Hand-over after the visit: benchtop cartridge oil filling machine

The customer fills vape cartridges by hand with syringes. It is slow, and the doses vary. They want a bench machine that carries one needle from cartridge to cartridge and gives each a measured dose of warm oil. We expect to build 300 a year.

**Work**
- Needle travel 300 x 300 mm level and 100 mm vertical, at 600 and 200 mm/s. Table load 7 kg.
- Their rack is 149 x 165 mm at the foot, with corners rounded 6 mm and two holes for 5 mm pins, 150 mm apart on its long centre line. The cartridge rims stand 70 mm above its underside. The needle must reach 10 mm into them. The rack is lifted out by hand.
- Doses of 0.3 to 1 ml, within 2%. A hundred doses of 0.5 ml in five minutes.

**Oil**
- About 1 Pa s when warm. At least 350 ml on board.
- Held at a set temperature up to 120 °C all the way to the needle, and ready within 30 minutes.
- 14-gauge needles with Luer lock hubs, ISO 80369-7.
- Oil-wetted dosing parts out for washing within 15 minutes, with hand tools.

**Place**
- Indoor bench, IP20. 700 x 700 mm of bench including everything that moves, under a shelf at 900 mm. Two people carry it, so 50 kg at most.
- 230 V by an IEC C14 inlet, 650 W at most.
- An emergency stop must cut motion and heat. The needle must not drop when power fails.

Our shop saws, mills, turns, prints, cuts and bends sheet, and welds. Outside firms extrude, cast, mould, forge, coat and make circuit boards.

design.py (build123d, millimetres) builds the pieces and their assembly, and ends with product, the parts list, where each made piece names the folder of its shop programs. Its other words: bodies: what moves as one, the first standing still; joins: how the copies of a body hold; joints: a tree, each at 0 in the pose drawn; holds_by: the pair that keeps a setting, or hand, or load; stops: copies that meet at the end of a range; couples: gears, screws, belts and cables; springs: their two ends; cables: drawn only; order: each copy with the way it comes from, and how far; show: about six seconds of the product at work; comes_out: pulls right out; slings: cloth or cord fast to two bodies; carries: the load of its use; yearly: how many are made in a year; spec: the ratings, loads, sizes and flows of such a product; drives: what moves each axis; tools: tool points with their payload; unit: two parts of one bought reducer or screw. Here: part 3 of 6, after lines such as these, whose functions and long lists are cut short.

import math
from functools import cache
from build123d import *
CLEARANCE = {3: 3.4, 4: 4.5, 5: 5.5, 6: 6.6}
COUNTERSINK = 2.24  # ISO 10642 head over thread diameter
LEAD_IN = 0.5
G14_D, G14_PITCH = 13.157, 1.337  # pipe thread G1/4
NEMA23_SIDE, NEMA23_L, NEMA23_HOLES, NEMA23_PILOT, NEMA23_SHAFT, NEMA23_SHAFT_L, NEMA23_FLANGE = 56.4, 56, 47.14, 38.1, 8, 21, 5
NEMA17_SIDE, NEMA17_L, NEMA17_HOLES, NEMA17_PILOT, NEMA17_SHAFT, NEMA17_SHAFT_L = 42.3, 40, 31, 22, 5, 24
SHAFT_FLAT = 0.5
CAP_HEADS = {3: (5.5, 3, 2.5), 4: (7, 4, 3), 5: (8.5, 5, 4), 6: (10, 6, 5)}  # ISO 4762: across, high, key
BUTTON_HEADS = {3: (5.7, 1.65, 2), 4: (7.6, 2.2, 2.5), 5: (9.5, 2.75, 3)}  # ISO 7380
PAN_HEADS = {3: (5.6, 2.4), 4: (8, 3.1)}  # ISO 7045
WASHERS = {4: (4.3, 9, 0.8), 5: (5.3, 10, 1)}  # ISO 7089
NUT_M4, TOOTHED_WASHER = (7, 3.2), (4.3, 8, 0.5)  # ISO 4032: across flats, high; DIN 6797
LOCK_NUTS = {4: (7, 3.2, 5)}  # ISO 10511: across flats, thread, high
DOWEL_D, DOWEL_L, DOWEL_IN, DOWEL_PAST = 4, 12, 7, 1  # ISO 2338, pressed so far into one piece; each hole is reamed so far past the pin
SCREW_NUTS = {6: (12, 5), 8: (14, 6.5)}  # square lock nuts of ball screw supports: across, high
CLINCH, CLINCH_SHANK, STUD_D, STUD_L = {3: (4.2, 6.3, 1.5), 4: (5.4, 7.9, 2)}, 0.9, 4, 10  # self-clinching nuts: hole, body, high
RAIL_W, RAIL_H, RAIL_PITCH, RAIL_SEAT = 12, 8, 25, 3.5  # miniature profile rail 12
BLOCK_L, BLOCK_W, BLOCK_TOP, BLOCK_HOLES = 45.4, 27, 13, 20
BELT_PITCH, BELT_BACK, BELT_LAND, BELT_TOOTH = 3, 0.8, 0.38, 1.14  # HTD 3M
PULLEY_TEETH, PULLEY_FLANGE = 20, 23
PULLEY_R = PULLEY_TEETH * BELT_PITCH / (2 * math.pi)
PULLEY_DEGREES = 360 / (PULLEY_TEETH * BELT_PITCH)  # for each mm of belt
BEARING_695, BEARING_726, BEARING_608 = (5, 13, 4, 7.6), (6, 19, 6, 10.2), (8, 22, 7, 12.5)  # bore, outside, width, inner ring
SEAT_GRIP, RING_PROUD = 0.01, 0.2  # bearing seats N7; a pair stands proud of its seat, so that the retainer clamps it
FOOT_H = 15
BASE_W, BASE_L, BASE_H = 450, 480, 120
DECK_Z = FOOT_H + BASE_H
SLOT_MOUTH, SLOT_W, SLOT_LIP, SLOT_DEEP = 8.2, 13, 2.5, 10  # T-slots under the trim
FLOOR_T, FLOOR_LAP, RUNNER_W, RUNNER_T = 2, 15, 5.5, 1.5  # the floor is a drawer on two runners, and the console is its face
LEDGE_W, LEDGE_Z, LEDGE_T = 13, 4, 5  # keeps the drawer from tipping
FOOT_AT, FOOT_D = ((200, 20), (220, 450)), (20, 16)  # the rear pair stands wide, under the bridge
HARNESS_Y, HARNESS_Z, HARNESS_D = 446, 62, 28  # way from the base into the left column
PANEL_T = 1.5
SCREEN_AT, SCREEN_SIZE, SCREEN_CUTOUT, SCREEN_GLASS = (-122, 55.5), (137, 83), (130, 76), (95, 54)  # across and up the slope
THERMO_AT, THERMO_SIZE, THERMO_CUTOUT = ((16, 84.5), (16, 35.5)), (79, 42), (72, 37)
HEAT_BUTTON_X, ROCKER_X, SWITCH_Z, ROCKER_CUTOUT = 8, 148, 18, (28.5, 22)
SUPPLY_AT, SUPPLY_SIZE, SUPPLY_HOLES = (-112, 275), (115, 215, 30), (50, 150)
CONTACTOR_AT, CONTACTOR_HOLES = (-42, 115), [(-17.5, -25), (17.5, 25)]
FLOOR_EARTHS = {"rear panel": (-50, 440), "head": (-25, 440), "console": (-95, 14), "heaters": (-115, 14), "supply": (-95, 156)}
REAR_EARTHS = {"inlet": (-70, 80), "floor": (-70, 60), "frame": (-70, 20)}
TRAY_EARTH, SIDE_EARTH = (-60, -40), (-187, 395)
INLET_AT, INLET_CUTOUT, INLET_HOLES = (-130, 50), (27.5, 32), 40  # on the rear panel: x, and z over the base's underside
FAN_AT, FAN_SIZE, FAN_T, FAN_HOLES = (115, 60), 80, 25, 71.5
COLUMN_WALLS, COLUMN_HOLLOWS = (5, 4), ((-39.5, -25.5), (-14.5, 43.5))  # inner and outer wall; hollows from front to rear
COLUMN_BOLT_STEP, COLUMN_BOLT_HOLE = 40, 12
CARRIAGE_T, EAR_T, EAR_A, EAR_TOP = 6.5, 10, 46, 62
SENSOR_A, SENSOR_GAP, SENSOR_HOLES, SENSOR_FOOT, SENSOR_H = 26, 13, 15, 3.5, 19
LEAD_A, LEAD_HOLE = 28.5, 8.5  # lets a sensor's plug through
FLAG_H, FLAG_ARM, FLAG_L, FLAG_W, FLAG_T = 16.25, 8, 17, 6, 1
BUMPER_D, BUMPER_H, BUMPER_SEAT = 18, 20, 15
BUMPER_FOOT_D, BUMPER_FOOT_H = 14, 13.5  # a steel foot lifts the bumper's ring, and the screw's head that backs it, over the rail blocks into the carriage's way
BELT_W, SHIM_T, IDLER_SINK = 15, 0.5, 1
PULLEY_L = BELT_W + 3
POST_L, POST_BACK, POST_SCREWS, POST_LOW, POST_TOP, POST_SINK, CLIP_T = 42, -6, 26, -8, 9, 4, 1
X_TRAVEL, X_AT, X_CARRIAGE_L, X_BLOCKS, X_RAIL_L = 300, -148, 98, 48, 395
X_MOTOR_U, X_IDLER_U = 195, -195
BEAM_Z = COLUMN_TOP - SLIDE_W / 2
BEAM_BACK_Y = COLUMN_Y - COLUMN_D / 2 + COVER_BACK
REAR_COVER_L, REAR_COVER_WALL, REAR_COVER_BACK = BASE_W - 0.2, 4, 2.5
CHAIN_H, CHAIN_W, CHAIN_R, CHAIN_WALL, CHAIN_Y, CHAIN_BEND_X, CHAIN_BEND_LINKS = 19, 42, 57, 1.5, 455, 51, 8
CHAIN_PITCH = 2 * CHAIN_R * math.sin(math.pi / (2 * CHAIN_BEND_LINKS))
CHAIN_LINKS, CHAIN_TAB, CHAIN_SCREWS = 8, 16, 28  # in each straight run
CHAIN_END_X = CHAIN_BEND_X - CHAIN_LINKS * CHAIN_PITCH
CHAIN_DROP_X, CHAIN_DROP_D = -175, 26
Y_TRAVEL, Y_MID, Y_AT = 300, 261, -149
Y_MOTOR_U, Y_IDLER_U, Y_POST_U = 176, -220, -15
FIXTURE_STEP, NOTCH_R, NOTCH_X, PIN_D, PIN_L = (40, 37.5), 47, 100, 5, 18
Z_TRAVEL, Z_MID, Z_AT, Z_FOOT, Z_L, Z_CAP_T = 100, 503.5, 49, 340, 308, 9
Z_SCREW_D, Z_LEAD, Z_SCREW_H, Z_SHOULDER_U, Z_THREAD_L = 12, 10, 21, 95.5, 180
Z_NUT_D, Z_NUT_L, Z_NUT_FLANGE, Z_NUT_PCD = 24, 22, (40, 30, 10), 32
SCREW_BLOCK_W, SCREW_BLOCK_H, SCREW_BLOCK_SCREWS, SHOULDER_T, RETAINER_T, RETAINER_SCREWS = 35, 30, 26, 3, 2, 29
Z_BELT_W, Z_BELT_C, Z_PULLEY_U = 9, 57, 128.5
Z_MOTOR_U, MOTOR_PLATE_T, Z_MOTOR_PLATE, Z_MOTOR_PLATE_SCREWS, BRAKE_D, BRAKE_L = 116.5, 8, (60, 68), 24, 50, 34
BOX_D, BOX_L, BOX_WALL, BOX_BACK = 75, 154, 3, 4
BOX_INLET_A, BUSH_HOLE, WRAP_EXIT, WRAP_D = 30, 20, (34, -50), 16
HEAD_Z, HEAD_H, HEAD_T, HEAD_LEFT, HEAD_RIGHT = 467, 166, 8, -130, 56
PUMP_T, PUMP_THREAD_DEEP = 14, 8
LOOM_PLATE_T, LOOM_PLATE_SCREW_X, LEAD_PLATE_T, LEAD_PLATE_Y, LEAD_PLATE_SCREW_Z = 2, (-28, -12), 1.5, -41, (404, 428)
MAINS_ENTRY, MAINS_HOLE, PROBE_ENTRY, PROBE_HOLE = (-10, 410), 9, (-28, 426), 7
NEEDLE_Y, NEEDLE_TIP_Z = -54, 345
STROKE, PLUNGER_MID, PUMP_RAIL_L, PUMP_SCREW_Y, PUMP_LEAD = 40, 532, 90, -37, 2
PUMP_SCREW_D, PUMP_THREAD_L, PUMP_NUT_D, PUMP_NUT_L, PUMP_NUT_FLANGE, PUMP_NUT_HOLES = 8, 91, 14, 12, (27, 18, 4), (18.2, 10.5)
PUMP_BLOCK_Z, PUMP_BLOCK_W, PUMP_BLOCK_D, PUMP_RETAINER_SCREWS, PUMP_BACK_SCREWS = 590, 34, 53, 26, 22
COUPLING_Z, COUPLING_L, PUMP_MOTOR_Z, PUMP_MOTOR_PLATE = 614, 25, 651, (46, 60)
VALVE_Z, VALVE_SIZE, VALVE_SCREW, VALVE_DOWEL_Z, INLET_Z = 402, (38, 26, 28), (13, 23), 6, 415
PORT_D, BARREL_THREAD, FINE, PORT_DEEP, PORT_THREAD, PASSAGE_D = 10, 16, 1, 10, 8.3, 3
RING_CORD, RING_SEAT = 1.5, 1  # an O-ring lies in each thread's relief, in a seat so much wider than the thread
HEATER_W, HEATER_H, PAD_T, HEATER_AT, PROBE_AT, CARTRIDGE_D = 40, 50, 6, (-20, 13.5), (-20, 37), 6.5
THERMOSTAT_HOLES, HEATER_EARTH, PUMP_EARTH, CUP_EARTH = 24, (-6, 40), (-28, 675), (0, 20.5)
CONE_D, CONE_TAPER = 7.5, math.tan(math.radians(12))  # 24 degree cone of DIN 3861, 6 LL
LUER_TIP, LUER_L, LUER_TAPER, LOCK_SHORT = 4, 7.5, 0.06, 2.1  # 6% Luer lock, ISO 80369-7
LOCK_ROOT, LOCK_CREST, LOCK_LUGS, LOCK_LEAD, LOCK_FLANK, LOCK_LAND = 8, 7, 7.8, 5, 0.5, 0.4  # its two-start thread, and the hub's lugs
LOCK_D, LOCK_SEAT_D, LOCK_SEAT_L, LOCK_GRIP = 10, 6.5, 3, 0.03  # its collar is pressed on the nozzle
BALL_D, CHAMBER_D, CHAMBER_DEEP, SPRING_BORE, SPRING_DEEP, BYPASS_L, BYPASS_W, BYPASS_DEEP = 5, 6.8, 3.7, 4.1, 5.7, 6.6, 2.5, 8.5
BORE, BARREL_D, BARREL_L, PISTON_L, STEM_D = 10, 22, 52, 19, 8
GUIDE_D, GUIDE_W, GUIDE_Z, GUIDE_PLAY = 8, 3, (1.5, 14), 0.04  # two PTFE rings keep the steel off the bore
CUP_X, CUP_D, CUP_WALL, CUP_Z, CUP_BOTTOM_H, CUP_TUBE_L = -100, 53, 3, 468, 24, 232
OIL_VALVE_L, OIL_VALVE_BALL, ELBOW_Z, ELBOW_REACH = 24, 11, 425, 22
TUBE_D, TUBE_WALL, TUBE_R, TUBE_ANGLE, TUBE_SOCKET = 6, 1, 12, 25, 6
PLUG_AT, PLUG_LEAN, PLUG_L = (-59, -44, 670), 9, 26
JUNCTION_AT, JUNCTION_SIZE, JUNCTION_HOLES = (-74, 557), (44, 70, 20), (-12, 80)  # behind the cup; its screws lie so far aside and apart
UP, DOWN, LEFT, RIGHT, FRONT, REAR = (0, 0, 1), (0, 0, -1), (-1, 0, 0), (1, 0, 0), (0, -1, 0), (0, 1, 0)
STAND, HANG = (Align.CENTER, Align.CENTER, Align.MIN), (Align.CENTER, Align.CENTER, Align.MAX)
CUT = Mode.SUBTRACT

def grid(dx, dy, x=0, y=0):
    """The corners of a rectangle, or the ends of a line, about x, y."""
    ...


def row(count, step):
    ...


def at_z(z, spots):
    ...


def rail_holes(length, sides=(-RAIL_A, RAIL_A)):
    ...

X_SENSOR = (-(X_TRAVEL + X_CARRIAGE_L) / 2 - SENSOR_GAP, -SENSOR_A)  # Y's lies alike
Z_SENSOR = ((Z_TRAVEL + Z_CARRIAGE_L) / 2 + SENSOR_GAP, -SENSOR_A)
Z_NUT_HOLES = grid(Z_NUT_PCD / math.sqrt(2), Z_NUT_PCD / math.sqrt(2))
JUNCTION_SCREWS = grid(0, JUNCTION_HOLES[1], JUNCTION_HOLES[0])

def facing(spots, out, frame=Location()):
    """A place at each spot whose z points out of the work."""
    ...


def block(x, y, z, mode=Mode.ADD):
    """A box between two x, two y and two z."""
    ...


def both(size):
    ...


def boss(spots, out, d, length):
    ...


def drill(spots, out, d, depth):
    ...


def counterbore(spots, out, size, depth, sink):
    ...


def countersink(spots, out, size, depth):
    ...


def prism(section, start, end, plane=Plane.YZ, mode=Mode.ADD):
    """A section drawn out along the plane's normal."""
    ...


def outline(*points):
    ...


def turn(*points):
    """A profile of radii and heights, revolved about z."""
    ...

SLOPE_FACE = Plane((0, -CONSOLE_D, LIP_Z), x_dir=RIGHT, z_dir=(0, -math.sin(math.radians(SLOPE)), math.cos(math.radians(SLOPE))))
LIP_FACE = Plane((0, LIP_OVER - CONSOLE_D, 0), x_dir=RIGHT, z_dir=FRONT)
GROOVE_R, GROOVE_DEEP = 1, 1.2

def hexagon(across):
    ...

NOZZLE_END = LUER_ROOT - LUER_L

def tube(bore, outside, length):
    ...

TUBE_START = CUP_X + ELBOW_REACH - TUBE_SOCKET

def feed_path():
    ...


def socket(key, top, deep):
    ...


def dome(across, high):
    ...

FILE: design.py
@cache
def cap_screw(d, length):
    across, high, key = CAP_HEADS[d]
    with BuildPart() as screw:
        turn((0, -length), (d / 2, -length), (d / 2, 0), (across / 2, 0), (across / 2, high), (0, high))
        socket(key, high, high / 2)
    return screw.part


@cache
def button_screw(d, length):
    across, high, key = BUTTON_HEADS[d]
    with BuildPart() as screw:
        turn((0, -length), (d / 2, -length), (d / 2, 0), *dome(across, high))
        socket(key, high, 0.6 * high)
    return screw.part


@cache
def pan_screw(d, length):
    across, high = PAN_HEADS[d]
    with BuildPart() as screw:
        turn((0, -length), (d / 2, -length), (d / 2, 0), *dome(across, high))
        for cross in ((d, d / 5), (d / 5, d)):
            block(both(cross[0]), both(cross[1]), (high / 2, high), CUT)
    return screw.part


@cache
def flat_screw(d, length):
    with BuildPart() as screw:
        turn((0, -length), (d / 2, -length), (d / 2, (1 - COUNTERSINK) * d / 2), (COUNTERSINK * d / 2, 0), (0, 0))
        socket(BUTTON_HEADS[d][2], 0, 0.4 * d)
    return screw.part


@cache
def set_screw(d, length):
    with BuildPart() as screw:
        Cylinder(d / 2, length, align=HANG)
        socket(d / 2, 0, d / 2)
    return screw.part


def hex_nut(d, across, high):
    with BuildPart() as nut:
        prism(hexagon(across), 0, high, Plane.XY)
        drill([(0, 0, 0)], DOWN, d, high)
    return nut.part


def lock_nut(d):
    across, steel, high = LOCK_NUTS[d]
    with BuildPart() as nut:
        prism(hexagon(across), 0, steel, Plane.XY)
        Cylinder(across / 2 - 0.25, high, align=STAND)
        drill([(0, 0, 0)], DOWN, d, high)
    return nut.part


def screw_nut(d):
    """Its set screw presses a brass pad on the thread."""
    across, high = SCREW_NUTS[d]
    with BuildPart() as nut:
        Box(across, across, high, align=STAND)
        drill([(0, 0, 0)], DOWN, d, high)
        drill([(across / 2, 0, high / 2)], RIGHT, 1.5, 1.2)
    return nut.part


def clinch_nut(d):
    hole, body, high = CLINCH[d]
    with BuildPart() as nut:
        turn((d / 2, -CLINCH_SHANK), (hole / 2, -CLINCH_SHANK), (hole / 2, 0), (body / 2, 0), (body / 2, high), (d / 2, high))
    return nut.part


def dowel(length):
    with BuildPart() as pin:
        Cylinder(DOWEL_D / 2, length, align=STAND)
        chamfer(pin.edges().filter_by(GeomType.CIRCLE), DOWEL_D / 10)
    return pin.part


def make_earth_stud():
    with BuildPart() as stud:
        Cylinder(STUD_D / 2, STUD_L, align=STAND)
    return stud.part


SLOT_NUT_T = 5


def make_slot_nut():
    """Its shoulders lie on z = 0, under the lips of the T-slot."""
    with BuildPart() as nut:
        block(both(16), both(SLOT_W - 0.6), (-SLOT_NUT_T, 0))
        block(both(16), both(SLOT_MOUTH - 0.4), (0, 1.5))
        drill([(0, 0, 1.5)], UP, 6, SLOT_NUT_T + 1.5)
    return nut.part


def make_hole_plug():
    """Two soft ribs grip in the column's wall."""
    r, wall = COLUMN_BOLT_HOLE / 2, COLUMN_WALLS[1]
    ribs = [point for z in (-wall, -wall / 2) for point in ((r - 0.3, z), (r + 0.2, z + 1.2), (r - 0.3, z + 1.4))]
    with BuildPart() as plug:
        turn((0, 0), (r - 1.5, 0), (r - 1.5, -wall), *ribs, (r - 0.3, 0), (r + 0.7, 0), (r + 0.4, 0.6), (0, 0.8))
    return plug.part


def cable_bush(hole, length):
    """Its flange lies on z = 0; the rubber is a little wider than the hole."""
    r = hole / 2
    with BuildPart() as bush:
        turn((r - 1.2, 1.5), (r + 2, 1.5), (r + 2, 0), (r + 0.15, 0), (r + 0.15, 0.5 - length), (r - 0.3, -length), (r - 1.2, -length))
    return bush.part


def grommet(hole, wall, bore):
    """Its flange lies on z = 0, and its bead snaps behind the wall."""
    r = hole / 2
    with BuildPart() as piece:
        turn((bore / 2, 1.5), (r + 2, 1.5), (r + 2, 0), (r, 0), (r, -wall), (r + 0.6, -wall), (r - 0.3, -wall - 1.5), (bore / 2, -wall - 1.5))
    return piece.part


GROMMETS = {"Column": (HARNESS_D, COLUMN_WALLS[0], 25.6), "Chain": (CHAIN_DROP_D, REAR_COVER_WALL, 23.6), "Box": (BUSH_HOLE, BOX_BACK, 17.6),
            "Cap": (BUSH_HOLE, Z_CAP_T, WRAP_D), "Shroud": (BUSH_HOLE, LOOM_PLATE_T, WRAP_D), "Mains": (MAINS_HOLE, LEAD_PLATE_T, 5), "Probe": (PROBE_HOLE, LEAD_PLATE_T, 3)}
FOOT_SEAT = 4.2


def make_foot():
    with BuildPart() as foot:
        turn((2.65, 0), (FOOT_D[0] / 2, 0), (FOOT_D[1] / 2, -FOOT_H), (4.75, -FOOT_H), (4.75, -FOOT_SEAT), (2.65, -FOOT_SEAT))
    return foot.part


def make_rack_pin():
    """Three grooves swell its lower half."""
    r = PIN_D / 2
    with BuildPart() as pin:
        turn((0, 0), (r - LEAD_IN, 0), (r + 0.04, LEAD_IN), (r + 0.04, PIN_L / 2), (r, PIN_L / 2), (r, PIN_L - LEAD_IN), (r - LEAD_IN, PIN_L), (0, PIN_L))
        with PolarLocations(r, 3):
            Box(0.8, 0.5, PIN_L / 2, align=STAND, mode=CUT)
    return pin.part


RING_BORES = {"Plunger": 7, "Port": 8, "Barrel": 14}


def o_ring(bore):
    with BuildPart() as ring:
        Torus((bore + RING_CORD) / 2, RING_CORD / 2)
    return ring.part


def make_guide_ring():
    """Slit, so that it opens over the piston's lands."""
    with BuildPart() as ring:
        add(tube(GUIDE_D, BORE - GUIDE_PLAY, GUIDE_W))
        block((0, BORE), both(0.6), (0, GUIDE_W), CUT)
    return ring.part

def make_check_ball():
    with BuildPart() as ball:
        Sphere(BALL_D / 2)
    return ball.part


def make_bumper():
    with BuildPart() as bumper:
        Cylinder(BUMPER_FOOT_D / 2, BUMPER_FOOT_H, align=STAND)
        with Locations((0, 0, BUMPER_FOOT_H)):
            Cylinder(BUMPER_D / 2, BUMPER_H - BUMPER_FOOT_H, align=STAND)
        counterbore([(0, 0, BUMPER_H)], UP, 5, BUMPER_H, BUMPER_H - BUMPER_SEAT)
    return bumper.part


# ================================================================ bought: guides and drives
def inner_ring(bearing):
    return tube(bearing[0], bearing[3], bearing[2])


def outer_ring(bearing):
    return tube(bearing[3] + 0.3, bearing[1], bearing[2])


def rail_section(play=0):
    half = [(RAIL_W / 2, 0), (RAIL_W / 2, 4.5), (RAIL_W / 2 - 1, 5.5), (RAIL_W / 2, 6.5), (RAIL_W / 2, RAIL_H + play)]
    return outline(*[(a + play, h) for a, h in half], *[(-a - play, h) for a, h in half[::-1]])


def rail(length):
    with BuildPart() as piece:
        prism(rail_section(), *both(length))
        counterbore(at_z(RAIL_H, rail_holes(length, [0])), UP, 3, RAIL_H, RAIL_H - RAIL_SEAT)
    return piece.part


def make_rail_block():
    with BuildPart() as piece:
        block(both(BLOCK_L), both(BLOCK_W), (3, BLOCK_TOP))
        prism(rail_section(0.05), *both(BLOCK_L), mode=CUT)
        drill(at_z(BLOCK_TOP, grid(BLOCK_HOLES, BLOCK_HOLES)), UP, 3, 4)
    return piece.part


def stepper(side, length, pilot, shaft):
    """The flange lies on z = 0, the body below it."""
    with BuildSketch() as section:
        Rectangle(side, side)
        chamfer(section.vertices(), side / 14)
    extrude(section.sketch, amount=-length)
    Cylinder(pilot / 2, 1.6, align=STAND)
    drill([(0, 0, 1.6)], UP, shaft + 0.1, 11.6)


MOTOR_PLUG, PLUG_IN, PLUG_OUT, SOCKET_WALL, SOCKET_L = (12, 6), 5, 9, 1.5, 7  # a keyed four-pole plug
SOCKET_T = MOTOR_PLUG[1] + 2 * SOCKET_WALL
AXIS_SOCKET = Plane((-NEMA23_SIDE / 2 - SOCKET_L, 0, -45), x_dir=REAR, z_dir=LEFT).location
Z_SOCKET = Plane((-(NEMA23_SIDE + SOCKET_T) / 2, -10, -22.5), x_dir=UP, z_dir=REAR).location
PUMP_SOCKET = Plane((9, (NEMA17_SIDE + SOCKET_T) / 2, -29), x_dir=RIGHT, z_dir=DOWN).location


def plug_section():
    """One corner is cut off, so that it goes in one way only."""
    w, t = (size / 2 for size in MOTOR_PLUG)
    return outline((-w, -t), (w, -t), (w, t - 2), (w - 2, t), (-w, t))


def motor_socket(place):
    """Its mouth is the place's origin."""
    with Locations(place):
        Box(MOTOR_PLUG[0] + 2 * SOCKET_WALL, SOCKET_T, SOCKET_L, align=HANG)
    prism(plug_section(), -PLUG_IN, 0, Plane(place), CUT)


def make_motor_plug():
    with BuildPart() as plug:
        prism(plug_section(), -PLUG_IN, PLUG_OUT, Plane.XY)
    return plug.part


SIGNAL_PLUG = (6.5, 4, 16)


def make_signal_plug():
    """A coupled pair of keyed housings between two leads."""
    width, thick, length = SIGNAL_PLUG
    with BuildPart() as plug:
        Box(width - 1, thick - 1, length)
        Box(width, thick, length / 2)
    return plug.part


def nema_23(brake):
    """The one with a brake has threads in its flange."""
    with BuildPart() as motor:
        stepper(NEMA23_SIDE, NEMA23_L, NEMA23_PILOT, NEMA23_SHAFT)
        for x, y in grid(NEMA23_HOLES, NEMA23_HOLES):
            with BuildSketch(Plane.XY.offset(-NEMA23_FLANGE)):
                with Locations((1.2 * x, 1.2 * y)):
                    RectangleRounded(19, 19, 4.7)
            extrude(amount=-NEMA23_L, mode=CUT)
        drill(at_z(0, grid(NEMA23_HOLES, NEMA23_HOLES)), UP, 4 if brake else 5.1, NEMA23_FLANGE)
        motor_socket(Z_SOCKET if brake else AXIS_SOCKET)
        if brake:
            boss([(0, 0, -NEMA23_L)], DOWN, BRAKE_D, BRAKE_L)
    return motor.part


def make_nema_17():
    with BuildPart() as motor:
        stepper(NEMA17_SIDE, NEMA17_L, NEMA17_PILOT, NEMA17_SHAFT)
        drill(at_z(0, grid(NEMA17_HOLES, NEMA17_HOLES)), UP, 3, 5)
        motor_socket(PUMP_SOCKET)
    return motor.part


def flat(d, start, end):
    """The flat of a shaft, toward +x."""
    block((d / 2 - SHAFT_FLAT, d), both(d), (start, end), CUT)


def motor_shaft(d, length):
    with BuildPart() as shaft:
        turn((0, -9.9), (d / 2, -9.9), (d / 2, length - LEAD_IN), (d / 2 - LEAD_IN, length), (0, length))
        flat(d, 5, length)
    return shaft.part


def pulley(belt_w, bore):
    """The belt runs between two flanges; a groove faces +x."""
    length, r = belt_w + 3, PULLEY_R - BELT_LAND
    with BuildSketch() as teeth:
        Circle(r)
        with PolarLocations(r + GROOVE_R - 1.28, PULLEY_TEETH):
            Circle(GROOVE_R, mode=CUT)
    extrude(teeth.sketch, amount=length)
    with Locations((0, 0, 0), (0, 0, length - 1)):
        Cylinder(PULLEY_FLANGE / 2, 1, align=STAND)
    drill([(0, 0, 0)], DOWN, bore, length)


def drive_pulley(belt_w, bore):
    with BuildPart() as piece:
        pulley(belt_w, bore)
        drill([(PULLEY_R, 0, (belt_w + 3) / 2)], RIGHT, 3, PULLEY_R)
    return piece.part


def make_idler():
    with BuildPart() as piece:
        pulley(BELT_W, BEARING_695[1] - 2)
        drill([(0, 0, 0)], DOWN, BEARING_695[1] - SEAT_GRIP, IDLER_SINK + BEARING_695[2])
        drill([(0, 0, PULLEY_L)], UP, BEARING_695[1] - SEAT_GRIP, IDLER_SINK + BEARING_695[2])
    return piece.part


def tooth_angle(wheel_u):
    """Where the first tooth lies on a wheel that stands so far from the belt post."""
    return 90 - PULLEY_DEGREES * ((BELT_PITCH / 2 - wheel_u) % BELT_PITCH)


def belt(low_u, high_u, width):
    """Runs round wheels at two places on x; the post takes it on the +y side, about x = 0."""
    root = PULLEY_R - BELT_LAND + 0.9 - BELT_TOOTH
    teeth = []
    for wheel_u, start in ((high_u, 0), (low_u, 180)):
        first = tooth_angle(wheel_u) + start
        angles = [math.radians(first - k * 360 / PULLEY_TEETH) for k in range(PULLEY_TEETH // 2)]
        teeth += [(wheel_u + root * math.cos(a), root * math.sin(a)) for a in angles]
    run = [low_u + (BELT_PITCH / 2 - low_u) % BELT_PITCH + k * BELT_PITCH for k in range(round((high_u - low_u) / BELT_PITCH))]
    teeth += [(u, root) for u in run] + [(low_u + high_u - u, -root) for u in run]
    with BuildPart() as piece:
        with BuildSketch():
            with Locations(((low_u + high_u) / 2, 0)):
                SlotCenterToCenter(high_u - low_u, 2 * (PULLEY_R + BELT_BACK))
                SlotCenterToCenter(high_u - low_u, 2 * (PULLEY_R - BELT_LAND), mode=CUT)
            with Locations(*teeth):
                Circle(0.9)
        extrude(amount=width / 2, both=True)
    return piece.part


def ball_screw(d, thread_l, bearing, journal_l, seat_d, end, foot):
    """Its shoulder lies on z = 0; above it the journal, the lock nut's thread and the drive end."""
    j, s = bearing[0] / 2, seat_d / 2
    tail = [(0, -thread_l - foot), (j, -thread_l - foot), (j, -thread_l)] if foot else [(0, -thread_l)]
    with BuildPart() as screw:
        turn(*tail, (d / 2, -thread_l), (d / 2, 0), (j, 0), (j, journal_l), (s, journal_l), (s, end - LEAD_IN), (s - LEAD_IN, end), (0, end))
        flat(seat_d, journal_l + 2, end)
    return screw.part


Z_JOURNAL_L, Z_SEAT_D, PUMP_JOURNAL_L = 24, 6, 20
PUMP_SHOULDER_Z = PUMP_BLOCK_Z + SHOULDER_T


def make_z_screw():
    return ball_screw(Z_SCREW_D, Z_THREAD_L, BEARING_608, Z_JOURNAL_L, Z_SEAT_D, Z_PULLEY_U + Z_BELT_W + 3 - Z_SHOULDER_U, 9)


def make_pump_screw():
    return ball_screw(PUMP_SCREW_D, PUMP_THREAD_L, BEARING_726, PUMP_JOURNAL_L, NEMA17_SHAFT, COUPLING_Z + COUPLING_L / 2 - 0.5 - PUMP_SHOULDER_Z, 0)


def ball_nut(screw_d, d, length, flange, holes, size):
    """Its flange lies on z = 0, with its flats toward y."""
    with BuildPart() as nut:
        Cylinder(flange[0] / 2, flange[2], align=STAND)
        Box(flange[0], flange[1], flange[2], align=STAND, mode=Mode.INTERSECT)
        Cylinder(d / 2, length, align=HANG)
        drill([(0, 0, flange[2])], UP, screw_d + 0.1, length + flange[2])
        drill(at_z(0, holes), DOWN, CLEARANCE[size], flange[2])
    return nut.part


def make_z_ball_nut():
    return ball_nut(Z_SCREW_D, Z_NUT_D, Z_NUT_L, Z_NUT_FLANGE, Z_NUT_HOLES, 4)


def make_pump_ball_nut():
    return ball_nut(PUMP_SCREW_D, PUMP_NUT_D, PUMP_NUT_L, PUMP_NUT_FLANGE, grid(*PUMP_NUT_HOLES), 3)


COUPLING_D, COUPLING_SCREWS = 19, (5, COUPLING_L - 5)


def make_coupling():
    with BuildPart() as coupling:
        Cylinder(COUPLING_D / 2, COUPLING_L, align=STAND)
        drill([(0, 0, 0)], DOWN, NEMA17_SHAFT, COUPLING_L)
        drill([(COUPLING_D / 2, 0, z) for z in COUPLING_SCREWS], RIGHT, 3, COUPLING_D / 2)
        for side, z in ((1, 10), (-1, 12), (1, 14)):  # the beam's slits
            block((-side * 4, side * COUPLING_D), both(COUPLING_D), (z, z + 0.6), CUT)
    return coupling.part


def make_sensor():
    """The flag passes along x through its fork."""
    with BuildPart() as sensor:
        Box(SENSOR_HOLES + 7, 13.4, SENSOR_FOOT, align=STAND)
        Box(6.4, 13.4, SENSOR_H, align=STAND)
        block(both(6.4), both(5), (SENSOR_H - 8, SENSOR_H), CUT)
        drill(at_z(0, grid(SENSOR_HOLES, 0)), DOWN, CLEARANCE[3], SENSOR_FOOT)
    return sensor.part


CHAIN_TAB_T = 2


def make_drag_chain():
    """Its lower run lies on z = 0; x counts from where its bend begins."""
    def side(r):
        corners = [(r * math.sin(math.pi * k / CHAIN_BEND_LINKS), -r * math.cos(math.pi * k / CHAIN_BEND_LINKS)) for k in range(CHAIN_BEND_LINKS + 1)]
        return [(end, -r), *corners, (end, r)]

    end, middle, half = CHAIN_END_X - CHAIN_BEND_X, CHAIN_R + CHAIN_H / 2, CHAIN_H / 2
    plane = Plane.XZ.shift_origin((0, 0, middle))
    seams = [Location((-k * CHAIN_PITCH, z * CHAIN_R)) for k in range(1, CHAIN_LINKS) for z in (-1, 1)]
    seams += [Location((0, 0), (0, 0, 180 * k / CHAIN_BEND_LINKS)) * Location((0, -CHAIN_R)) for k in range(CHAIN_BEND_LINKS + 1)]
    with BuildSketch() as lines:
        with Locations(*seams):
            Rectangle(1, CHAIN_H + 2)
    with BuildPart() as chain:
        for wall, mode in ((0, Mode.ADD), (CHAIN_WALL, CUT)):
            prism(outline(*side(CHAIN_R + half - wall), *side(CHAIN_R - half + wall)[::-1]), *both(CHAIN_W - 2 * wall), plane, mode)
        for face in (-1, 1):
            prism(lines.sketch, face * CHAIN_W / 2 - 0.5, face * CHAIN_W / 2 + 0.5, plane, CUT)
        for z in (0, 2 * CHAIN_R):
            block((end - CHAIN_TAB, end), both(CHAIN_W), (z, z + CHAIN_TAB_T))
            drill(at_z(z, grid(0, CHAIN_SCREWS, end - CHAIN_TAB / 2)), DOWN, CLEARANCE[4], CHAIN_TAB_T)
    return chain.part


# ================================================================ bought: console units; the panel's face is z = 0
SCREEN_RIM, SCREEN_SINK, SCREEN_DEEP = 6, 1.5, 28


def panel_unit(size, cutout, rim, slope, deep):
    """A bezel with sloping sides, and a case that fills the cut-out behind it."""
    for z, inset in ((0, 0), (rim, slope)):
        with BuildSketch(Plane.XY.offset(z)) as section:
            RectangleRounded(size[0] - 2 * inset, size[1] - 2 * inset, 1.5)
        add(section.sketch)
    loft()
    with BuildSketch() as case:
        RectangleRounded(cutout[0] - 0.4, cutout[1] - 0.4, 1.2)
    extrude(case.sketch, amount=-deep)


def barbs(cutout, width):
    """A spring catch at each end, behind the panel."""
    wall = cutout[0] / 2 - 0.2
    for side in (-1, 1):
        prism(outline((side * wall, -PANEL_T), (side * (wall + 0.7), -PANEL_T), (side * wall, -PANEL_T - 5)), *both(width), Plane.XZ)
        block((side * (wall - 2), side * (wall - 1)), both(width + 2), (-0.5, -14), CUT)


def make_screen_case():
    with BuildPart() as case:
        panel_unit(SCREEN_SIZE, SCREEN_CUTOUT, SCREEN_RIM, 2.5, SCREEN_DEEP)
        block(both(SCREEN_GLASS[0] + 8), both(SCREEN_GLASS[1] + 8), (SCREEN_RIM - 0.6, SCREEN_RIM), CUT)
        block(both(SCREEN_GLASS[0]), both(SCREEN_GLASS[1]), (SCREEN_RIM - SCREEN_SINK - 1, SCREEN_RIM), CUT)
        boss(at_z(SCREEN_RIM, [(SCREEN_GLASS[0] / 2 + 10.5, y) for y in row(3, 12)]), UP, 2.5, 0.4)  # power, run and link lamps
        barbs(SCREEN_CUTOUT, 30)
    return case.part


def make_screen_glass():
    with BuildPart() as glass:
        Box(*SCREEN_GLASS, 1, align=HANG)
    return glass.part


THERMO_RIM, THERMO_DEEP = 3, 40


def make_thermo_controller():
    with BuildPart() as unit:
        panel_unit(THERMO_SIZE, THERMO_CUTOUT, THERMO_RIM, 1, THERMO_DEEP)
        barbs(THERMO_CUTOUT, 10)
        for x, y in (((-17, 14), (1, 15)), ((-9, 14), (-14, -3))):  # the two readouts
            block(x, y, (THERMO_RIM - 0.3, THERMO_RIM), CUT)
        for y in row(3, 11):
            block((-32, -25), (y - 3, y + 3), (THERMO_RIM, THERMO_RIM + 0.4))
        boss([(28, -11, THERMO_RIM)], UP, 7, 0.4)
    return unit.part


BUTTON_D, BUTTON_RIM, BUTTON_DEEP, BUTTON_TRAVEL = 17, 2.2, 37, 3


def make_button_body():
    with BuildPart() as body:
        turn((0, -BUTTON_DEEP), (6, -BUTTON_DEEP), (6, -30), (8, -30), (8, -16), (11, -16), (11, 0), (12.5, 0), (12.5, 0.8), (11, BUTTON_RIM), (0, BUTTON_RIM))
        drill([(0, 0, BUTTON_RIM)], UP, BUTTON_D + 0.1, 4.7 + BUTTON_TRAVEL)
    return body.part


def make_button():
    with BuildPart() as button:
        turn((0, BUTTON_RIM - 4.7), (BUTTON_D / 2, BUTTON_RIM - 4.7), (BUTTON_D / 2, BUTTON_RIM), (BUTTON_D / 2 - 1, BUTTON_RIM + 0.3), (0, BUTTON_RIM + 0.3))
    return button.part


STOP_RISE, STOP_DEEP, STOP_TRAVEL, STOP_COLLAR = 24, 34, 4, 6


def make_stop_body():
    with BuildPart() as body:
        turn((0, -STOP_DEEP), (7.5, -STOP_DEEP), (7.5, -9.5), (8, -9.5), (8, 0), (10, 0), (10, STOP_COLLAR), (0, STOP_COLLAR))
        drill([(0, 0, STOP_COLLAR)], UP, 12.1, STOP_COLLAR + 6)
    return body.part


def make_stop_head():
    under = STOP_COLLAR + STOP_TRAVEL
    with BuildPart() as head:
        with BuildSketch(Plane.XZ):
            with BuildLine():
                Polyline((0, STOP_RISE), (0, -1), (6, -1), (6, under), (10, under), (15, under + 3), (15, STOP_RISE - 5))
                ThreePointArc((15, STOP_RISE - 5), (8, STOP_RISE - 1.3), (0, STOP_RISE))
            make_face()
        revolve(axis=Axis.Z)
    return head.part


ROCKER_SIZE, ROCKER_RIM, ROCKER_DEEP, ROCKER_PIVOT, ROCKER_TILT = (31, 25), 2.2, 26, 1.1, 8


def make_rocker_housing():
    with BuildPart() as housing:
        panel_unit(ROCKER_SIZE, ROCKER_CUTOUT, ROCKER_RIM, 0.4, ROCKER_DEEP)
        barbs(ROCKER_CUTOUT, 10)
        block(both(23), both(17.2), (-7, ROCKER_RIM), CUT)
        drill([(0, -10, ROCKER_PIVOT - 1)], FRONT, 2.1, 20)
    return housing.part


def make_rocker():
    """It tips about y through its origin."""
    with BuildPart() as rocker:
        prism(outline((-10.5, -3), (10.5, -3), (10.5, 5), (0, 3.8), (-10.5, 5)), *both(17), Plane.XZ)
        boss([(0, -9.9, 0)], REAR, 2, 19.8)
    return rocker.part


# ================================================================ bought: electrics
def footed_case(size, holes, foot):
    """A case between two feet for M4 screws, which lie along y."""
    with BuildPart() as case:
        Box(size[0], size[1], foot, align=STAND)
        Box(size[0], holes - 9, size[2], align=STAND)
        drill(at_z(0, grid(0, holes)), DOWN, CLEARANCE[4], foot)
    return case.part


UNIT_FOOT, SSR_SIZE, CONTACTOR_SIZE, STRIP_SIZE, FILTER_SIZE = 3, (45, 60, 23), (45, 58, 57), (22, 106, 18), (40, 70, 28)
SUPPLY_STEP = (17, 18)  # depth and height of its row of terminals


def make_contactor():
    width, length, high = CONTACTOR_SIZE
    with BuildPart() as contactor:
        Box(width, length, UNIT_FOOT, align=STAND)
        Box(width, length - 17, high, align=STAND)
        drill(at_z(0, CONTACTOR_HOLES), DOWN, CLEARANCE[4], UNIT_FOOT)
    return contactor.part


def make_power_supply():
    width, length, high = SUPPLY_SIZE
    with BuildPart() as supply:
        Box(width, length, high, align=STAND)
        block(both(width - 4), (-length / 2, SUPPLY_STEP[0] - length / 2), (SUPPLY_STEP[1], high), CUT)
        drill([(0, length / 4, high)], UP, 58, 1)  # its fan
        drill(at_z(0, grid(*SUPPLY_HOLES)), DOWN, 4, 5)
    return supply.part


INLET_T, INLET_DEEP = 3, 32


def make_mains_inlet():
    with BuildPart() as inlet:
        with BuildSketch():
            RectangleRounded(31, 36, 2)
            SlotOverall(INLET_HOLES + 10, 12)
        extrude(amount=INLET_T)
        with BuildSketch():
            RectangleRounded(INLET_CUTOUT[0] - 0.4, INLET_CUTOUT[1] - 0.4, 2)
        extrude(amount=-INLET_DEEP)
        prism(outline((-12.2, -3), (12.2, -3), (12.2, 8), (7, 13.3), (-7, 13.3), (-12.2, 8)), INLET_T - 17, INLET_T, Plane.XY, CUT)  # IEC 60320 C14
        for x, y in ((-7, 3), (0, 7), (7, 3)):
            block((x - 1, x + 1), (y - 2, y + 2), (INLET_T - 17, INLET_T - 4))
        block(both(24), (-15, -6), (INLET_T - 0.5, INLET_T), CUT)  # fuse drawer
        countersink(at_z(INLET_T, grid(INLET_HOLES, 0)), UP, 3, INLET_T)
    return inlet.part


def make_fan():
    with BuildPart() as fan:
        with BuildSketch():
            RectangleRounded(FAN_SIZE, FAN_SIZE, 4)
            Circle(FAN_SIZE / 2 - 1.8, mode=CUT)
            Circle(17.5)
        extrude(amount=FAN_T)
        with PolarLocations(0, 2, 45, 180):
            Box(FAN_SIZE, 3, 3, align=STAND)
        with Locations(*[Rot(0, 0, 360 * k / 7) * Location((26.5, 0, 14), (40, 0, 0)) for k in range(7)]):
            Box(20, 18, 1)
        drill(at_z(0, grid(FAN_HOLES, FAN_HOLES)), DOWN, 4.3, FAN_T)
    return fan.part


PEDAL_DEEP = 14


def make_pedal_socket():
    with BuildPart() as socket_:
        turn((0, -PEDAL_DEEP), (6, -PEDAL_DEEP), (6, -8), (8, -8), (8, 0), (9.5, 0), (9.5, 1.5), (8, 1.5), (8, 7), (6.5, 7), (6.5, -1), (0, -1))
        boss(at_z(-1, grid(6, 0)), UP, 2, 6)
    return socket_.part


EARTH_LUG_T, EARTH_LUG_L = 0.8, 17


def make_earth_lug():
    with BuildPart() as lug:
        Cylinder(4, EARTH_LUG_T, align=STAND)
        block((0, 8), both(3), (0, EARTH_LUG_T))
        boss([(7, 0, 2.2)], RIGHT, 4.3, EARTH_LUG_L - 7)
        drill([(0, 0, 0)], DOWN, 4.3, EARTH_LUG_T)
    return lug.part


# ================================================================ bought: oil line and heat
THERMOSTAT_H, THERMOSTAT_T, THERMOSTAT_CASE_H, TAB_SIZE, TAB_Y, BOOT_SIZE = 20, 1, 11, (6.3, 0.8), 4.4, (9.5, 5, 17)


def make_thermostat():
    with BuildPart() as thermostat:
        with BuildSketch():
            SlotOverall(THERMOSTAT_HOLES + 8, 8)
            Circle(8.5)
        extrude(amount=THERMOSTAT_T)
        Cylinder(7.5, THERMOSTAT_CASE_H, align=STAND)
        with Locations(*at_z(THERMOSTAT_CASE_H, grid(0, 2 * TAB_Y))):
            Box(*TAB_SIZE, THERMOSTAT_H - THERMOSTAT_CASE_H, align=STAND)
        drill(at_z(0, grid(THERMOSTAT_HOLES, 0)), DOWN, CLEARANCE[3], THERMOSTAT_T)
    return thermostat.part


def make_terminal_boot():
    """Covers a tab and the receptacle on it."""
    with BuildPart() as boot:
        Box(*BOOT_SIZE, align=STAND)
        Box(*TAB_SIZE, THERMOSTAT_H - THERMOSTAT_CASE_H, align=STAND, mode=CUT)
        drill([(0, 0, 0)], DOWN, 1.8, BOOT_SIZE[2])
    return boot.part


PROBE_THREAD, PROBE_H = 6, 9


def make_probe():
    with BuildPart() as probe:
        Cylinder(2, PROBE_THREAD, align=HANG)
        prism(hexagon(7), 0, 3, Plane.XY)
        Cylinder(1.5, PROBE_H, align=STAND)
    return probe.part


def make_cartridge_heater():
    with BuildPart() as heater:
        Cylinder(CARTRIDGE_D / 2, HEATER_W, align=HANG)
    return heater.part


VALVE_AF, VALVE_BORE, VALVE_BALL_D, VALVE_STEM_D, G14_L = 18, 5.5, 10, 4, 9
HANDLE_OFF, HANDLE_SIZE = 14, (12, 13, 29)


def make_oil_valve():
    """The ball's centre is the origin; the stem points to -y, the male G1/4 end up."""
    low = OIL_VALVE_BALL - OIL_VALVE_L
    with BuildPart() as valve:
        prism(hexagon(VALVE_AF), low, OIL_VALVE_BALL, Plane.XY)
        boss([(0, 0, OIL_VALVE_BALL)], UP, G14_D, G14_L)
        boss([(0, 0, 0)], FRONT, 10, HANDLE_OFF - 0.1)
        drill([(0, 0, low)], DOWN, VALVE_BORE, OIL_VALVE_L + G14_L)
        drill([(0, 0, low)], DOWN, G14_D, 7.5)
        drill([(0, -HANDLE_OFF, 0)], FRONT, VALVE_STEM_D + 0.06, HANDLE_OFF)
        Sphere(VALVE_BALL_D / 2 + 0.03, mode=CUT)
    return valve.part


def make_oil_valve_handle():
    """With its stem and ball; it points down when the valve is open."""
    width, deep, length = HANDLE_SIZE
    with BuildPart() as handle:
        block(both(width), (-HANDLE_OFF - deep, -HANDLE_OFF), (9 - length, 9))
        fillet(handle.edges().filter_by(Axis.Z), 2)
        drill([(0, -HANDLE_OFF - deep, 2)], FRONT, 5.5, 1.5)  # its screw
        boss([(0, 0, 0)], FRONT, VALVE_STEM_D, HANDLE_OFF)
        Sphere(VALVE_BALL_D / 2)
        Cylinder(VALVE_BORE / 2, VALVE_BALL_D, mode=CUT)
    return handle.part


ELBOW_UP = CUP_Z - OIL_VALVE_L - ELBOW_Z


def elbow_body():
    turn((0, -6), (6, -6), (6, ELBOW_UP), (G14_D / 2, ELBOW_UP), (G14_D / 2, ELBOW_UP + 7), (0, ELBOW_UP + 7))
    prism(hexagon(14), ELBOW_UP - 5, ELBOW_UP, Plane.XY)
    boss([(0, 0, 0)], RIGHT, 10, ELBOW_REACH)
    prism(hexagon(12), ELBOW_REACH - 9, ELBOW_REACH)


def make_elbow():
    with BuildPart() as elbow:
        elbow_body()
        drill([(0, 0, ELBOW_UP + 7)], UP, 4, ELBOW_UP + 9)
        drill([(ELBOW_REACH, 0, 0)], RIGHT, 4, ELBOW_REACH)
        drill([(ELBOW_REACH, 0, 0)], RIGHT, TUBE_D, TUBE_SOCKET)
    return elbow.part


TUBE_NUT_L, TUBE_NUT_DEEP, TUBE_NUT_THREAD, FERRULE_IN = 11.5, 7, 5.5, 2


def make_tube_nut():
    """With its ferrule, which it drives into the seat's cone; the threaded end lies on z = 0."""
    tip = TUBE_NUT_THREAD - FERRULE_IN
    with BuildPart() as nut:
        prism(hexagon(12), 0, TUBE_NUT_L, Plane.XY)
        drill([(0, 0, 0)], DOWN, PORT_D, TUBE_NUT_DEEP)
        turn((0, TUBE_NUT_DEEP), (CONE_D / 2, TUBE_NUT_DEEP), (CONE_D / 2, TUBE_NUT_THREAD), (CONE_D / 2 - FERRULE_IN * CONE_TAPER, tip), (0, tip))
        drill([(0, 0, 0)], DOWN, TUBE_D, TUBE_NUT_L)
    return nut.part


TAPE_TURNS = (((0, 0, 17.5), (0, 0.5, 8), 24, 8), ((-1, 1.5, 7), (-1, 0, 8), 28, 10.5), ((1, 0, -4.5), (0, -0.5, 8), 23, 12), ((9, 0, -0.5), (8, 0, -1), 18, 12), ((20, 0, -1), (8, 0, -2), 16, 12), ((31, 0, -4), (8, 0, -3), 14, 12), ((42, 0, -9), (8, 0, -1.5), 15, 11), ((52, 0, INLET_Z - ELBOW_Z), RIGHT, 14, 9.5))
TIE_X = 56


TAPE_GUARD_TAIL = (0, 11, 30)


def make_tape_thermostat():
    """Lies on the elbow's rear, under the tape; its leads leave by a sleeve. Its origin is the elbow's."""
    x, y, top = TAPE_GUARD_TAIL
    with BuildPart() as guard:
        block(both(7.5), (7, 10.5), (ELBOW_UP - 15, ELBOW_UP))
        boss([(x, y, top)], DOWN, 3.5, top - ELBOW_UP + 5)
    return guard.part


def make_heating_tape():
    """Wound turn by turn from the valve to the pump; its origin is the elbow's."""
    with BuildPart() as core:
        elbow_body()
        add(make_tape_thermostat())
        prism(hexagon(VALVE_AF), ELBOW_UP, ELBOW_UP + OIL_VALVE_L, Plane.XY)
        with BuildSketch(Plane.YZ.offset(TUBE_START - CUP_X)):
            Circle(TUBE_D / 2)
        sweep(path=Pos(TUBE_START - CUP_X) * feed_path())
    with BuildPart() as tape:
        for start, way, d, length in TAPE_TURNS:
            boss([start], way, d, length)
        add(core.part, mode=CUT)
    return tape.part


def make_cable_tie():
    with BuildPart() as tie:
        Cylinder(8, 3.5, align=STAND)
        block((6, 11), both(4.5), (0, 3.5))
        drill([(0, 0, 0)], DOWN, TAPE_TURNS[-1][2], 3.5)
    return tie.part


HUB_L, HUB_D, HUB_IN, NEEDLE_D, NEEDLE_BORE = 9, 5.8, 6.5, 2.1, 1.6
LOCK_L, HUB_NECK_L, HUB_LUG_Z, HUB_LUG_ANGLE = LOCK_SEAT_L + LUER_L - LOCK_SHORT, HUB_IN - LOCK_SHORT + LEAD_IN, -1.2, 50
LOCK_RIDGE_Z = HUB_IN - LOCK_SEAT_L - LUER_L + HUB_LUG_Z - LOCK_LAND - LOCK_FLANK * (LOCK_LUGS - LOCK_CREST) / 2 - 0.01  # where a lug lies on it


def lock_thread(crest, root, z, angle):
    """Both starts of a Luer lock's thread, between two diameters and over an angle; one passes +x at z."""
    land, base, rise = LOCK_LAND / 2, (LOCK_LAND + LOCK_FLANK * abs(crest - root)) / 2, LOCK_LEAD * angle / 360
    with BuildPart(mode=Mode.PRIVATE) as ridge:
        with BuildLine() as helix:
            Helix(LOCK_LEAD, rise, crest / 2)
        sweep(Plane.XZ * outline((crest / 2, -land), (root / 2, -base), (root / 2, base), (crest / 2, land)), helix.wire(), is_frenet=True)
    with Locations(*[Location((0, 0, z - rise / 2), (0, 0, start - angle / 2)) for start in (0, 180)]):
        add(ridge.part)


def make_luer_collar():
    """Its seat's end lies on z = 0, its thread below."""
    with BuildPart() as collar:
        Cylinder(LOCK_D / 2, LOCK_L, align=HANG)
        drill([(0, 0, 0)], UP, LOCK_ROOT, LOCK_L)
        lock_thread(LOCK_CREST, LOCK_ROOT + 0.4, LOCK_RIDGE_Z, 600)
        Cylinder(LOCK_D / 2, LOCK_SEAT_L, align=HANG)
        Cylinder(LOCK_D / 2, LOCK_L, align=HANG, mode=Mode.INTERSECT)
        drill([(0, 0, 0)], UP, LOCK_SEAT_D, LOCK_SEAT_L)
    return collar.part


def make_needle():
    """Its hub's mouth lies on z = 0; two lugs ride up the collar's thread, and draw the hub onto the cone."""
    tip = NEEDLE_TIP_Z - (VALVE_Z + NOZZLE_END + HUB_IN)
    mouth = (LUER_TIP + LUER_TAPER * HUB_IN) / 2
    hub = [(HUB_D / 2, 0), (HUB_D / 2, -HUB_L), (2, -HUB_L - 1), (2, -HUB_L - 2), (NEEDLE_D / 2, -HUB_L - 3)]
    with BuildPart() as needle:
        prism(hexagon(HUB_D + 0.2), -HUB_L, -HUB_NECK_L, Plane.XY)
        drill([(0, 0, 0)], UP, HUB_D - 0.5, HUB_L)
        turn((mouth, 0), *hub, (NEEDLE_D / 2, tip), (NEEDLE_BORE / 2, tip), (NEEDLE_BORE / 2, -HUB_IN - 1), (LUER_TIP / 2, -HUB_IN - 0.5), (LUER_TIP / 2, -HUB_IN))
        lock_thread(LOCK_LUGS, HUB_D - 0.2, HUB_LUG_Z, HUB_LUG_ANGLE)
    return needle.part


GLAND_D, GLAND_L, TERMINAL_IN = 10, 12, 8
GLANDS = {"plug": ((13, 35), REAR, 6.5), "block": ((13, -35), FRONT, 5), "tape": ((2, -35), FRONT, 4), "mat": ((-22, 15), LEFT, 4), "earth": ((-22, -12), LEFT, 3)}  # on the box as it lies, with their cables' sizes


def make_junction_box():
    """Lies on its back, between two feet; a gland grips each cable."""
    width, length, high = JUNCTION_SIZE
    with BuildPart() as box:
        with BuildSketch():
            RectangleRounded(width, length, 3)
        extrude(amount=high)
        block((JUNCTION_HOLES[0] - 6, JUNCTION_HOLES[0] + 6), both(JUNCTION_HOLES[1] + 10), (0, UNIT_FOOT))
        drill(at_z(0, JUNCTION_SCREWS), DOWN, CLEARANCE[4], UNIT_FOOT)
        for spot, out, d in GLANDS.values():
            boss(at_z(high / 2, [spot]), out, GLAND_D, GLAND_L)
            drill([Vector(*spot, high / 2) + Vector(out) * GLAND_L], out, d, GLAND_L + TERMINAL_IN)
    return box.part


def make_heater_plug():
    """A coupled pair of round connectors; the locking ring is at z = 0."""
    with BuildPart() as plug:
        turn((0, -6), (7, -6), (7, -3), (8, -3), (8, 3), (6, 3), (6, PLUG_L - 9), (4.5, PLUG_L - 7), (4.5, PLUG_L), (0, PLUG_L))
        block(both(12), both(4), (PLUG_L - 6, PLUG_L - 2))  # cable clamp
    return plug.part


# ================================================================ layout: where each copy lies, on which body, and how it goes in
PLACES, BODIES, CLINCHED, PRESSED = {}, {"frame": []}, [], []
CAP, BUTTON, PAN, FLAT, SET = "Cap screw", "Button screw", "Pan screw", "Flat screw", "Set screw"
FAR = 900


def pose(spot, x, z, frame=Location()):
    return frame * Plane(spot, x_dir=x, z_dir=z).location


def spot_of(place, spot=(0, 0, 0)):
    return [round(v, 3) for v in (place * Location(spot)).position]


def way_of(place, way=UP):
    return [round(a - b, 4) for a, b in zip((place * Location(way)).position, place.position)]


def fit(body, name, places, way=None, travel=FAR):
    """Copies of a piece on a body; they come from where their z points, unless told otherwise."""
    known = PLACES.setdefault(name, [])
    copies = [f"{name}-{len(known) + k + 1}" for k in range(len(places))]
    known += places
    BODIES.setdefault(body, []).extend(copies)
    return {"put": copies, "from": list(way or way_of(places[0])), "travel": travel}


def screws(body, kind, d, length, frame, spots, out=UP):
    return fit(body, f"{kind} M{d}x{length}", facing(spots, out, frame))


def together(*steps):
    """The parts of one bought unit."""
    return {**steps[0], "put": [copy for step in steps for copy in step["put"]]}


def wound(step, how="wound"):
    return {"put": step["put"], "in_place": how}


def group(name, way, *steps):
    return [{"group": name, "steps": list(steps)}, {"put": ["@" + name], "from": list(way), "travel": FAR}]


def bearing(name, inner, outer, place, way=None):
    return together(fit(inner, f"Inner ring {name}", [place], way), fit(outer, f"Outer ring {name}", [place]))


def clinched(body, name, places, sheet, way=None):
    """Pressed into its hole in a sheet, which is left bare there."""
    step = fit(body, name, places, way)
    CLINCHED.extend([copy, f"{sheet}-1", "press"] for copy in step["put"])
    return step


def pressed(step, host):
    PRESSED.extend([copy, host, "press"] for copy in step["put"])
    return step


def dowels(body, host, frame, spots, out, length=DOWEL_L, inside=DOWEL_IN):
    """Pressed into one piece; the other slips over them."""
    return pressed(fit(body, f"Dowel {DOWEL_D}x{length}", [place * Pos(0, 0, -inside) for place in facing(spots, out, frame)]), f"{host}-1")


def motor_plug(body, motor, socket_at):
    return pressed(fit(body, "Motor plug", [socket_at], travel=PLUG_IN + 3), motor)


def earthed(body, place, sheet=None, thick=0):
    """A ring terminal on a toothed washer: on a stud in a sheet, or under a screw of its own."""
    top = TOOTHED_WASHER[2] + EARTH_LUG_T
    lug = [fit(body, "Toothed washer", [place]), fit(body, "Earth lug", [place * Pos(0, 0, TOOTHED_WASHER[2])])]
    if not sheet:
        return [*lug, screws(body, BUTTON, 4, 6, place, [(0, 0, top)])]
    return [clinched(body, "Earth stud", [place * Pos(0, 0, -thick)], sheet, way_of(place, DOWN)), *lug, fit(body, "Nut M4", [place * Pos(0, 0, top)])]


FLOOR_Z = FOOT_H + RUNNER_T + FLOOR_T
WORLD, BASE, DRAWER, FLOOR = Location(), Pos(0, 0, FOOT_H), Pos(0, 0, FOOT_H + RUNNER_T), Pos(0, 0, FLOOR_Z)
Z_BACK_Y = BEAM_BACK_Y - EAR_TOP
Y_FRAME = pose((0, Y_MID, DECK_Z), REAR, UP)
X_FRAME = pose((0, BEAM_BACK_Y, BEAM_Z), RIGHT, FRONT)

Z_FRAME = pose((X_AT, Z_BACK_Y, Z_MID), UP, FRONT)
HEAD = Pos(X_AT, Z_BACK_Y - EAR_TOP - HEAD_T - PUMP_T, 0)
PUMP_FRAME = pose((0, 0, PLUNGER_MID), UP, FRONT, HEAD)
NEEDLE, CUP = HEAD * Pos(0, NEEDLE_Y), HEAD * Pos(CUP_X, NEEDLE_Y)
SLOPE_AT, LIP_AT = BASE * SLOPE_FACE.location, BASE * LIP_FACE.location
REAR_AT = pose((0, BASE_L + PANEL_T, FOOT_H), RIGHT, FRONT)
SIDES = ((1, RIGHT), (-1, LEFT))
FLOOR_LUGS = {to: pose((*spot, 0), way, UP, FLOOR) for (to, spot), way in zip(FLOOR_EARTHS.items(), (FRONT, FRONT, RIGHT, LEFT, LEFT))}
REAR_LUGS = {to: pose((*spot, PANEL_T), LEFT, UP, REAR_AT) for to, spot in REAR_EARTHS.items()}
TRAY_LUG, SIDE_LUG = pose((*TRAY_EARTH, PANEL_T), RIGHT, UP, BASE), pose((*SIDE_EARTH, LEDGE_Z + LEDGE_T), REAR, UP, BASE)
X_SOCKET_AT, Y_SOCKET_AT = X_FRAME * Pos(X_MOTOR_U, 0) * AXIS_SOCKET, Y_FRAME * Pos(Y_MOTOR_U, 0) * AXIS_SOCKET
# The plugs between the loom and the leads of sensors, brake and probes; z points to the loom
PLUGS = {"X sensor": pose((-185, -LEAD_A, -16), DOWN, RIGHT, X_FRAME), "Y sensor": pose((X_SENSOR[0], -LEAD_A, -15), RIGHT, DOWN, Y_FRAME),
         "Z sensor": pose((Z_SENSOR[0], -36, -36), RIGHT, DOWN, Z_FRAME), "brake": pose((60, 37, -50), UP, RIGHT, Z_FRAME),
         "pump sensors": pose((-29, -20, 660), REAR, UP, HEAD), "probes": pose((-29, -32, 630), REAR, UP, HEAD)}


def signal_plug(body, name, way):
    return fit(body, "Signal plug", [PLUGS[name]], way)


def guides(fixed, moving, frame, pad, name, length, rows, blocks, bumpers, sensors):
    """Rails with their blocks, the bumpers that end the travel, and the sensors."""
    return [
        fit(fixed, f"{name} rail", [frame * Pos(0, a, pad) for a in rows]),
        screws(fixed, CAP, 3, 8, frame, at_z(pad + RAIL_SEAT, rail_holes(length, rows))),
        *[fit(moving, f"{name} rail block", [frame * Pos(u, a, pad) for a in rows], way_of(frame, end)) for u, end in zip(blocks, (LEFT, RIGHT))],
        fit(fixed, "Bumper", facing(at_z(pad, bumpers), UP, frame)),
        screws(fixed, CAP, 5, 20, frame, at_z(pad + BUMPER_SEAT, bumpers)),
        fit(fixed, "Limit sensor", [frame * Pos(*spot, pad) for spot in sensors]),
        screws(fixed, CAP, 3, 8, frame, at_z(pad + SENSOR_FOOT, [hole for spot in sensors for hole in grid(SENSOR_HOLES, 0, *spot)])),
    ]


def flag(body, frame, u, a, h, side):
    """On a carriage's end at u; its blade runs in the line a."""
    step = 1 if a < 0 else -1
    place = pose((u, a + step * FLAG_ARM, h), (0, -step, 0), (side, 0, 0), frame)
    return [fit(body, "Sensor flag", [place]), screws(body, BUTTON, 3, 6, place, [(0, 0, FLAG_T)])]


def pulley_on(body, name, place, width, bore):
    """Its set screw bears on the shaft's flat, and goes in with threadlocker."""
    return [fit(body, name, [place]), screws(body, SET, 3, 4, place, [(bore / 2 - SHAFT_FLAT + 4, 0, (width + 3) / 2)], RIGHT)]


def motor_screws(body, place, length, z=-NEMA23_FLANGE, out=DOWN):
    seats = facing(at_z(z, grid(NEMA23_HOLES, NEMA23_HOLES)), out, place)
    return [fit(body, "Washer M4", seats), fit(body, f"{CAP} M4x{length}", [seat * Pos(0, 0, WASHERS[4][2]) for seat in seats])]


def belt_drive(axis, frame, floor, motor_u, idler_u, post_u, screw_l, pin_l):
    """The motor with its pulley, and the idler on a screw that clamps its slider in a slot, once the jack screw has tightened the belt."""
    rotor, idler, low = f"{axis} rotor", f"{axis} idler", floor + SHIM_T
    motor, pin = frame * Pos(motor_u, 0), frame * Pos(idler_u, 0)
    turned, width, top = motor * Rot(0, 0, tooth_angle(motor_u - post_u)), BEARING_695[2], low + PULLEY_L - IDLER_SINK
    return [
        *group(f"{axis} motor", way_of(frame, DOWN),
               together(fit("frame", "Axis motor", [motor]), fit(rotor, "Axis motor shaft", [turned])),
               *pulley_on(rotor, "Axis pulley", turned * Pos(0, 0, low), BELT_W, NEMA23_SHAFT)),
        *motor_screws("frame", motor, screw_l),
        fit("frame", "Washer M5", [pin * Pos(0, 0, floor)]),
        fit("frame", "Idler shim", [pin * Pos(0, 0, floor + WASHERS[5][2])]),
        *group(f"{axis} idler", way_of(frame),
               fit(idler, "Idler", [pin * Pos(0, 0, low) * Rot(0, 0, tooth_angle(idler_u - post_u))]),
               bearing("695", "frame", idler, pin * Pos(0, 0, low + IDLER_SINK), way_of(frame, DOWN)),
               fit("frame", "Idler spacer", [pin * Pos(0, 0, low + IDLER_SINK + width)]),
               bearing("695", "frame", idler, pin * Pos(0, 0, top - width))),
        fit("frame", "Idler shim", [pin * Pos(0, 0, top)]),
        fit("frame", "Idler slider", [pin], way_of(frame, DOWN)),
        screws("frame", BUTTON, 5, pin_l, pin, [(0, 0, top + SHIM_T)]),
    ]


def belt_clamp(axis, body, place):
    return [wound(fit("frame", f"{axis} belt", [place])), fit(body, f"{axis} belt post", [place]), fit(body, "Belt clip", [place * Pos(0, 0, POST_TOP)])]
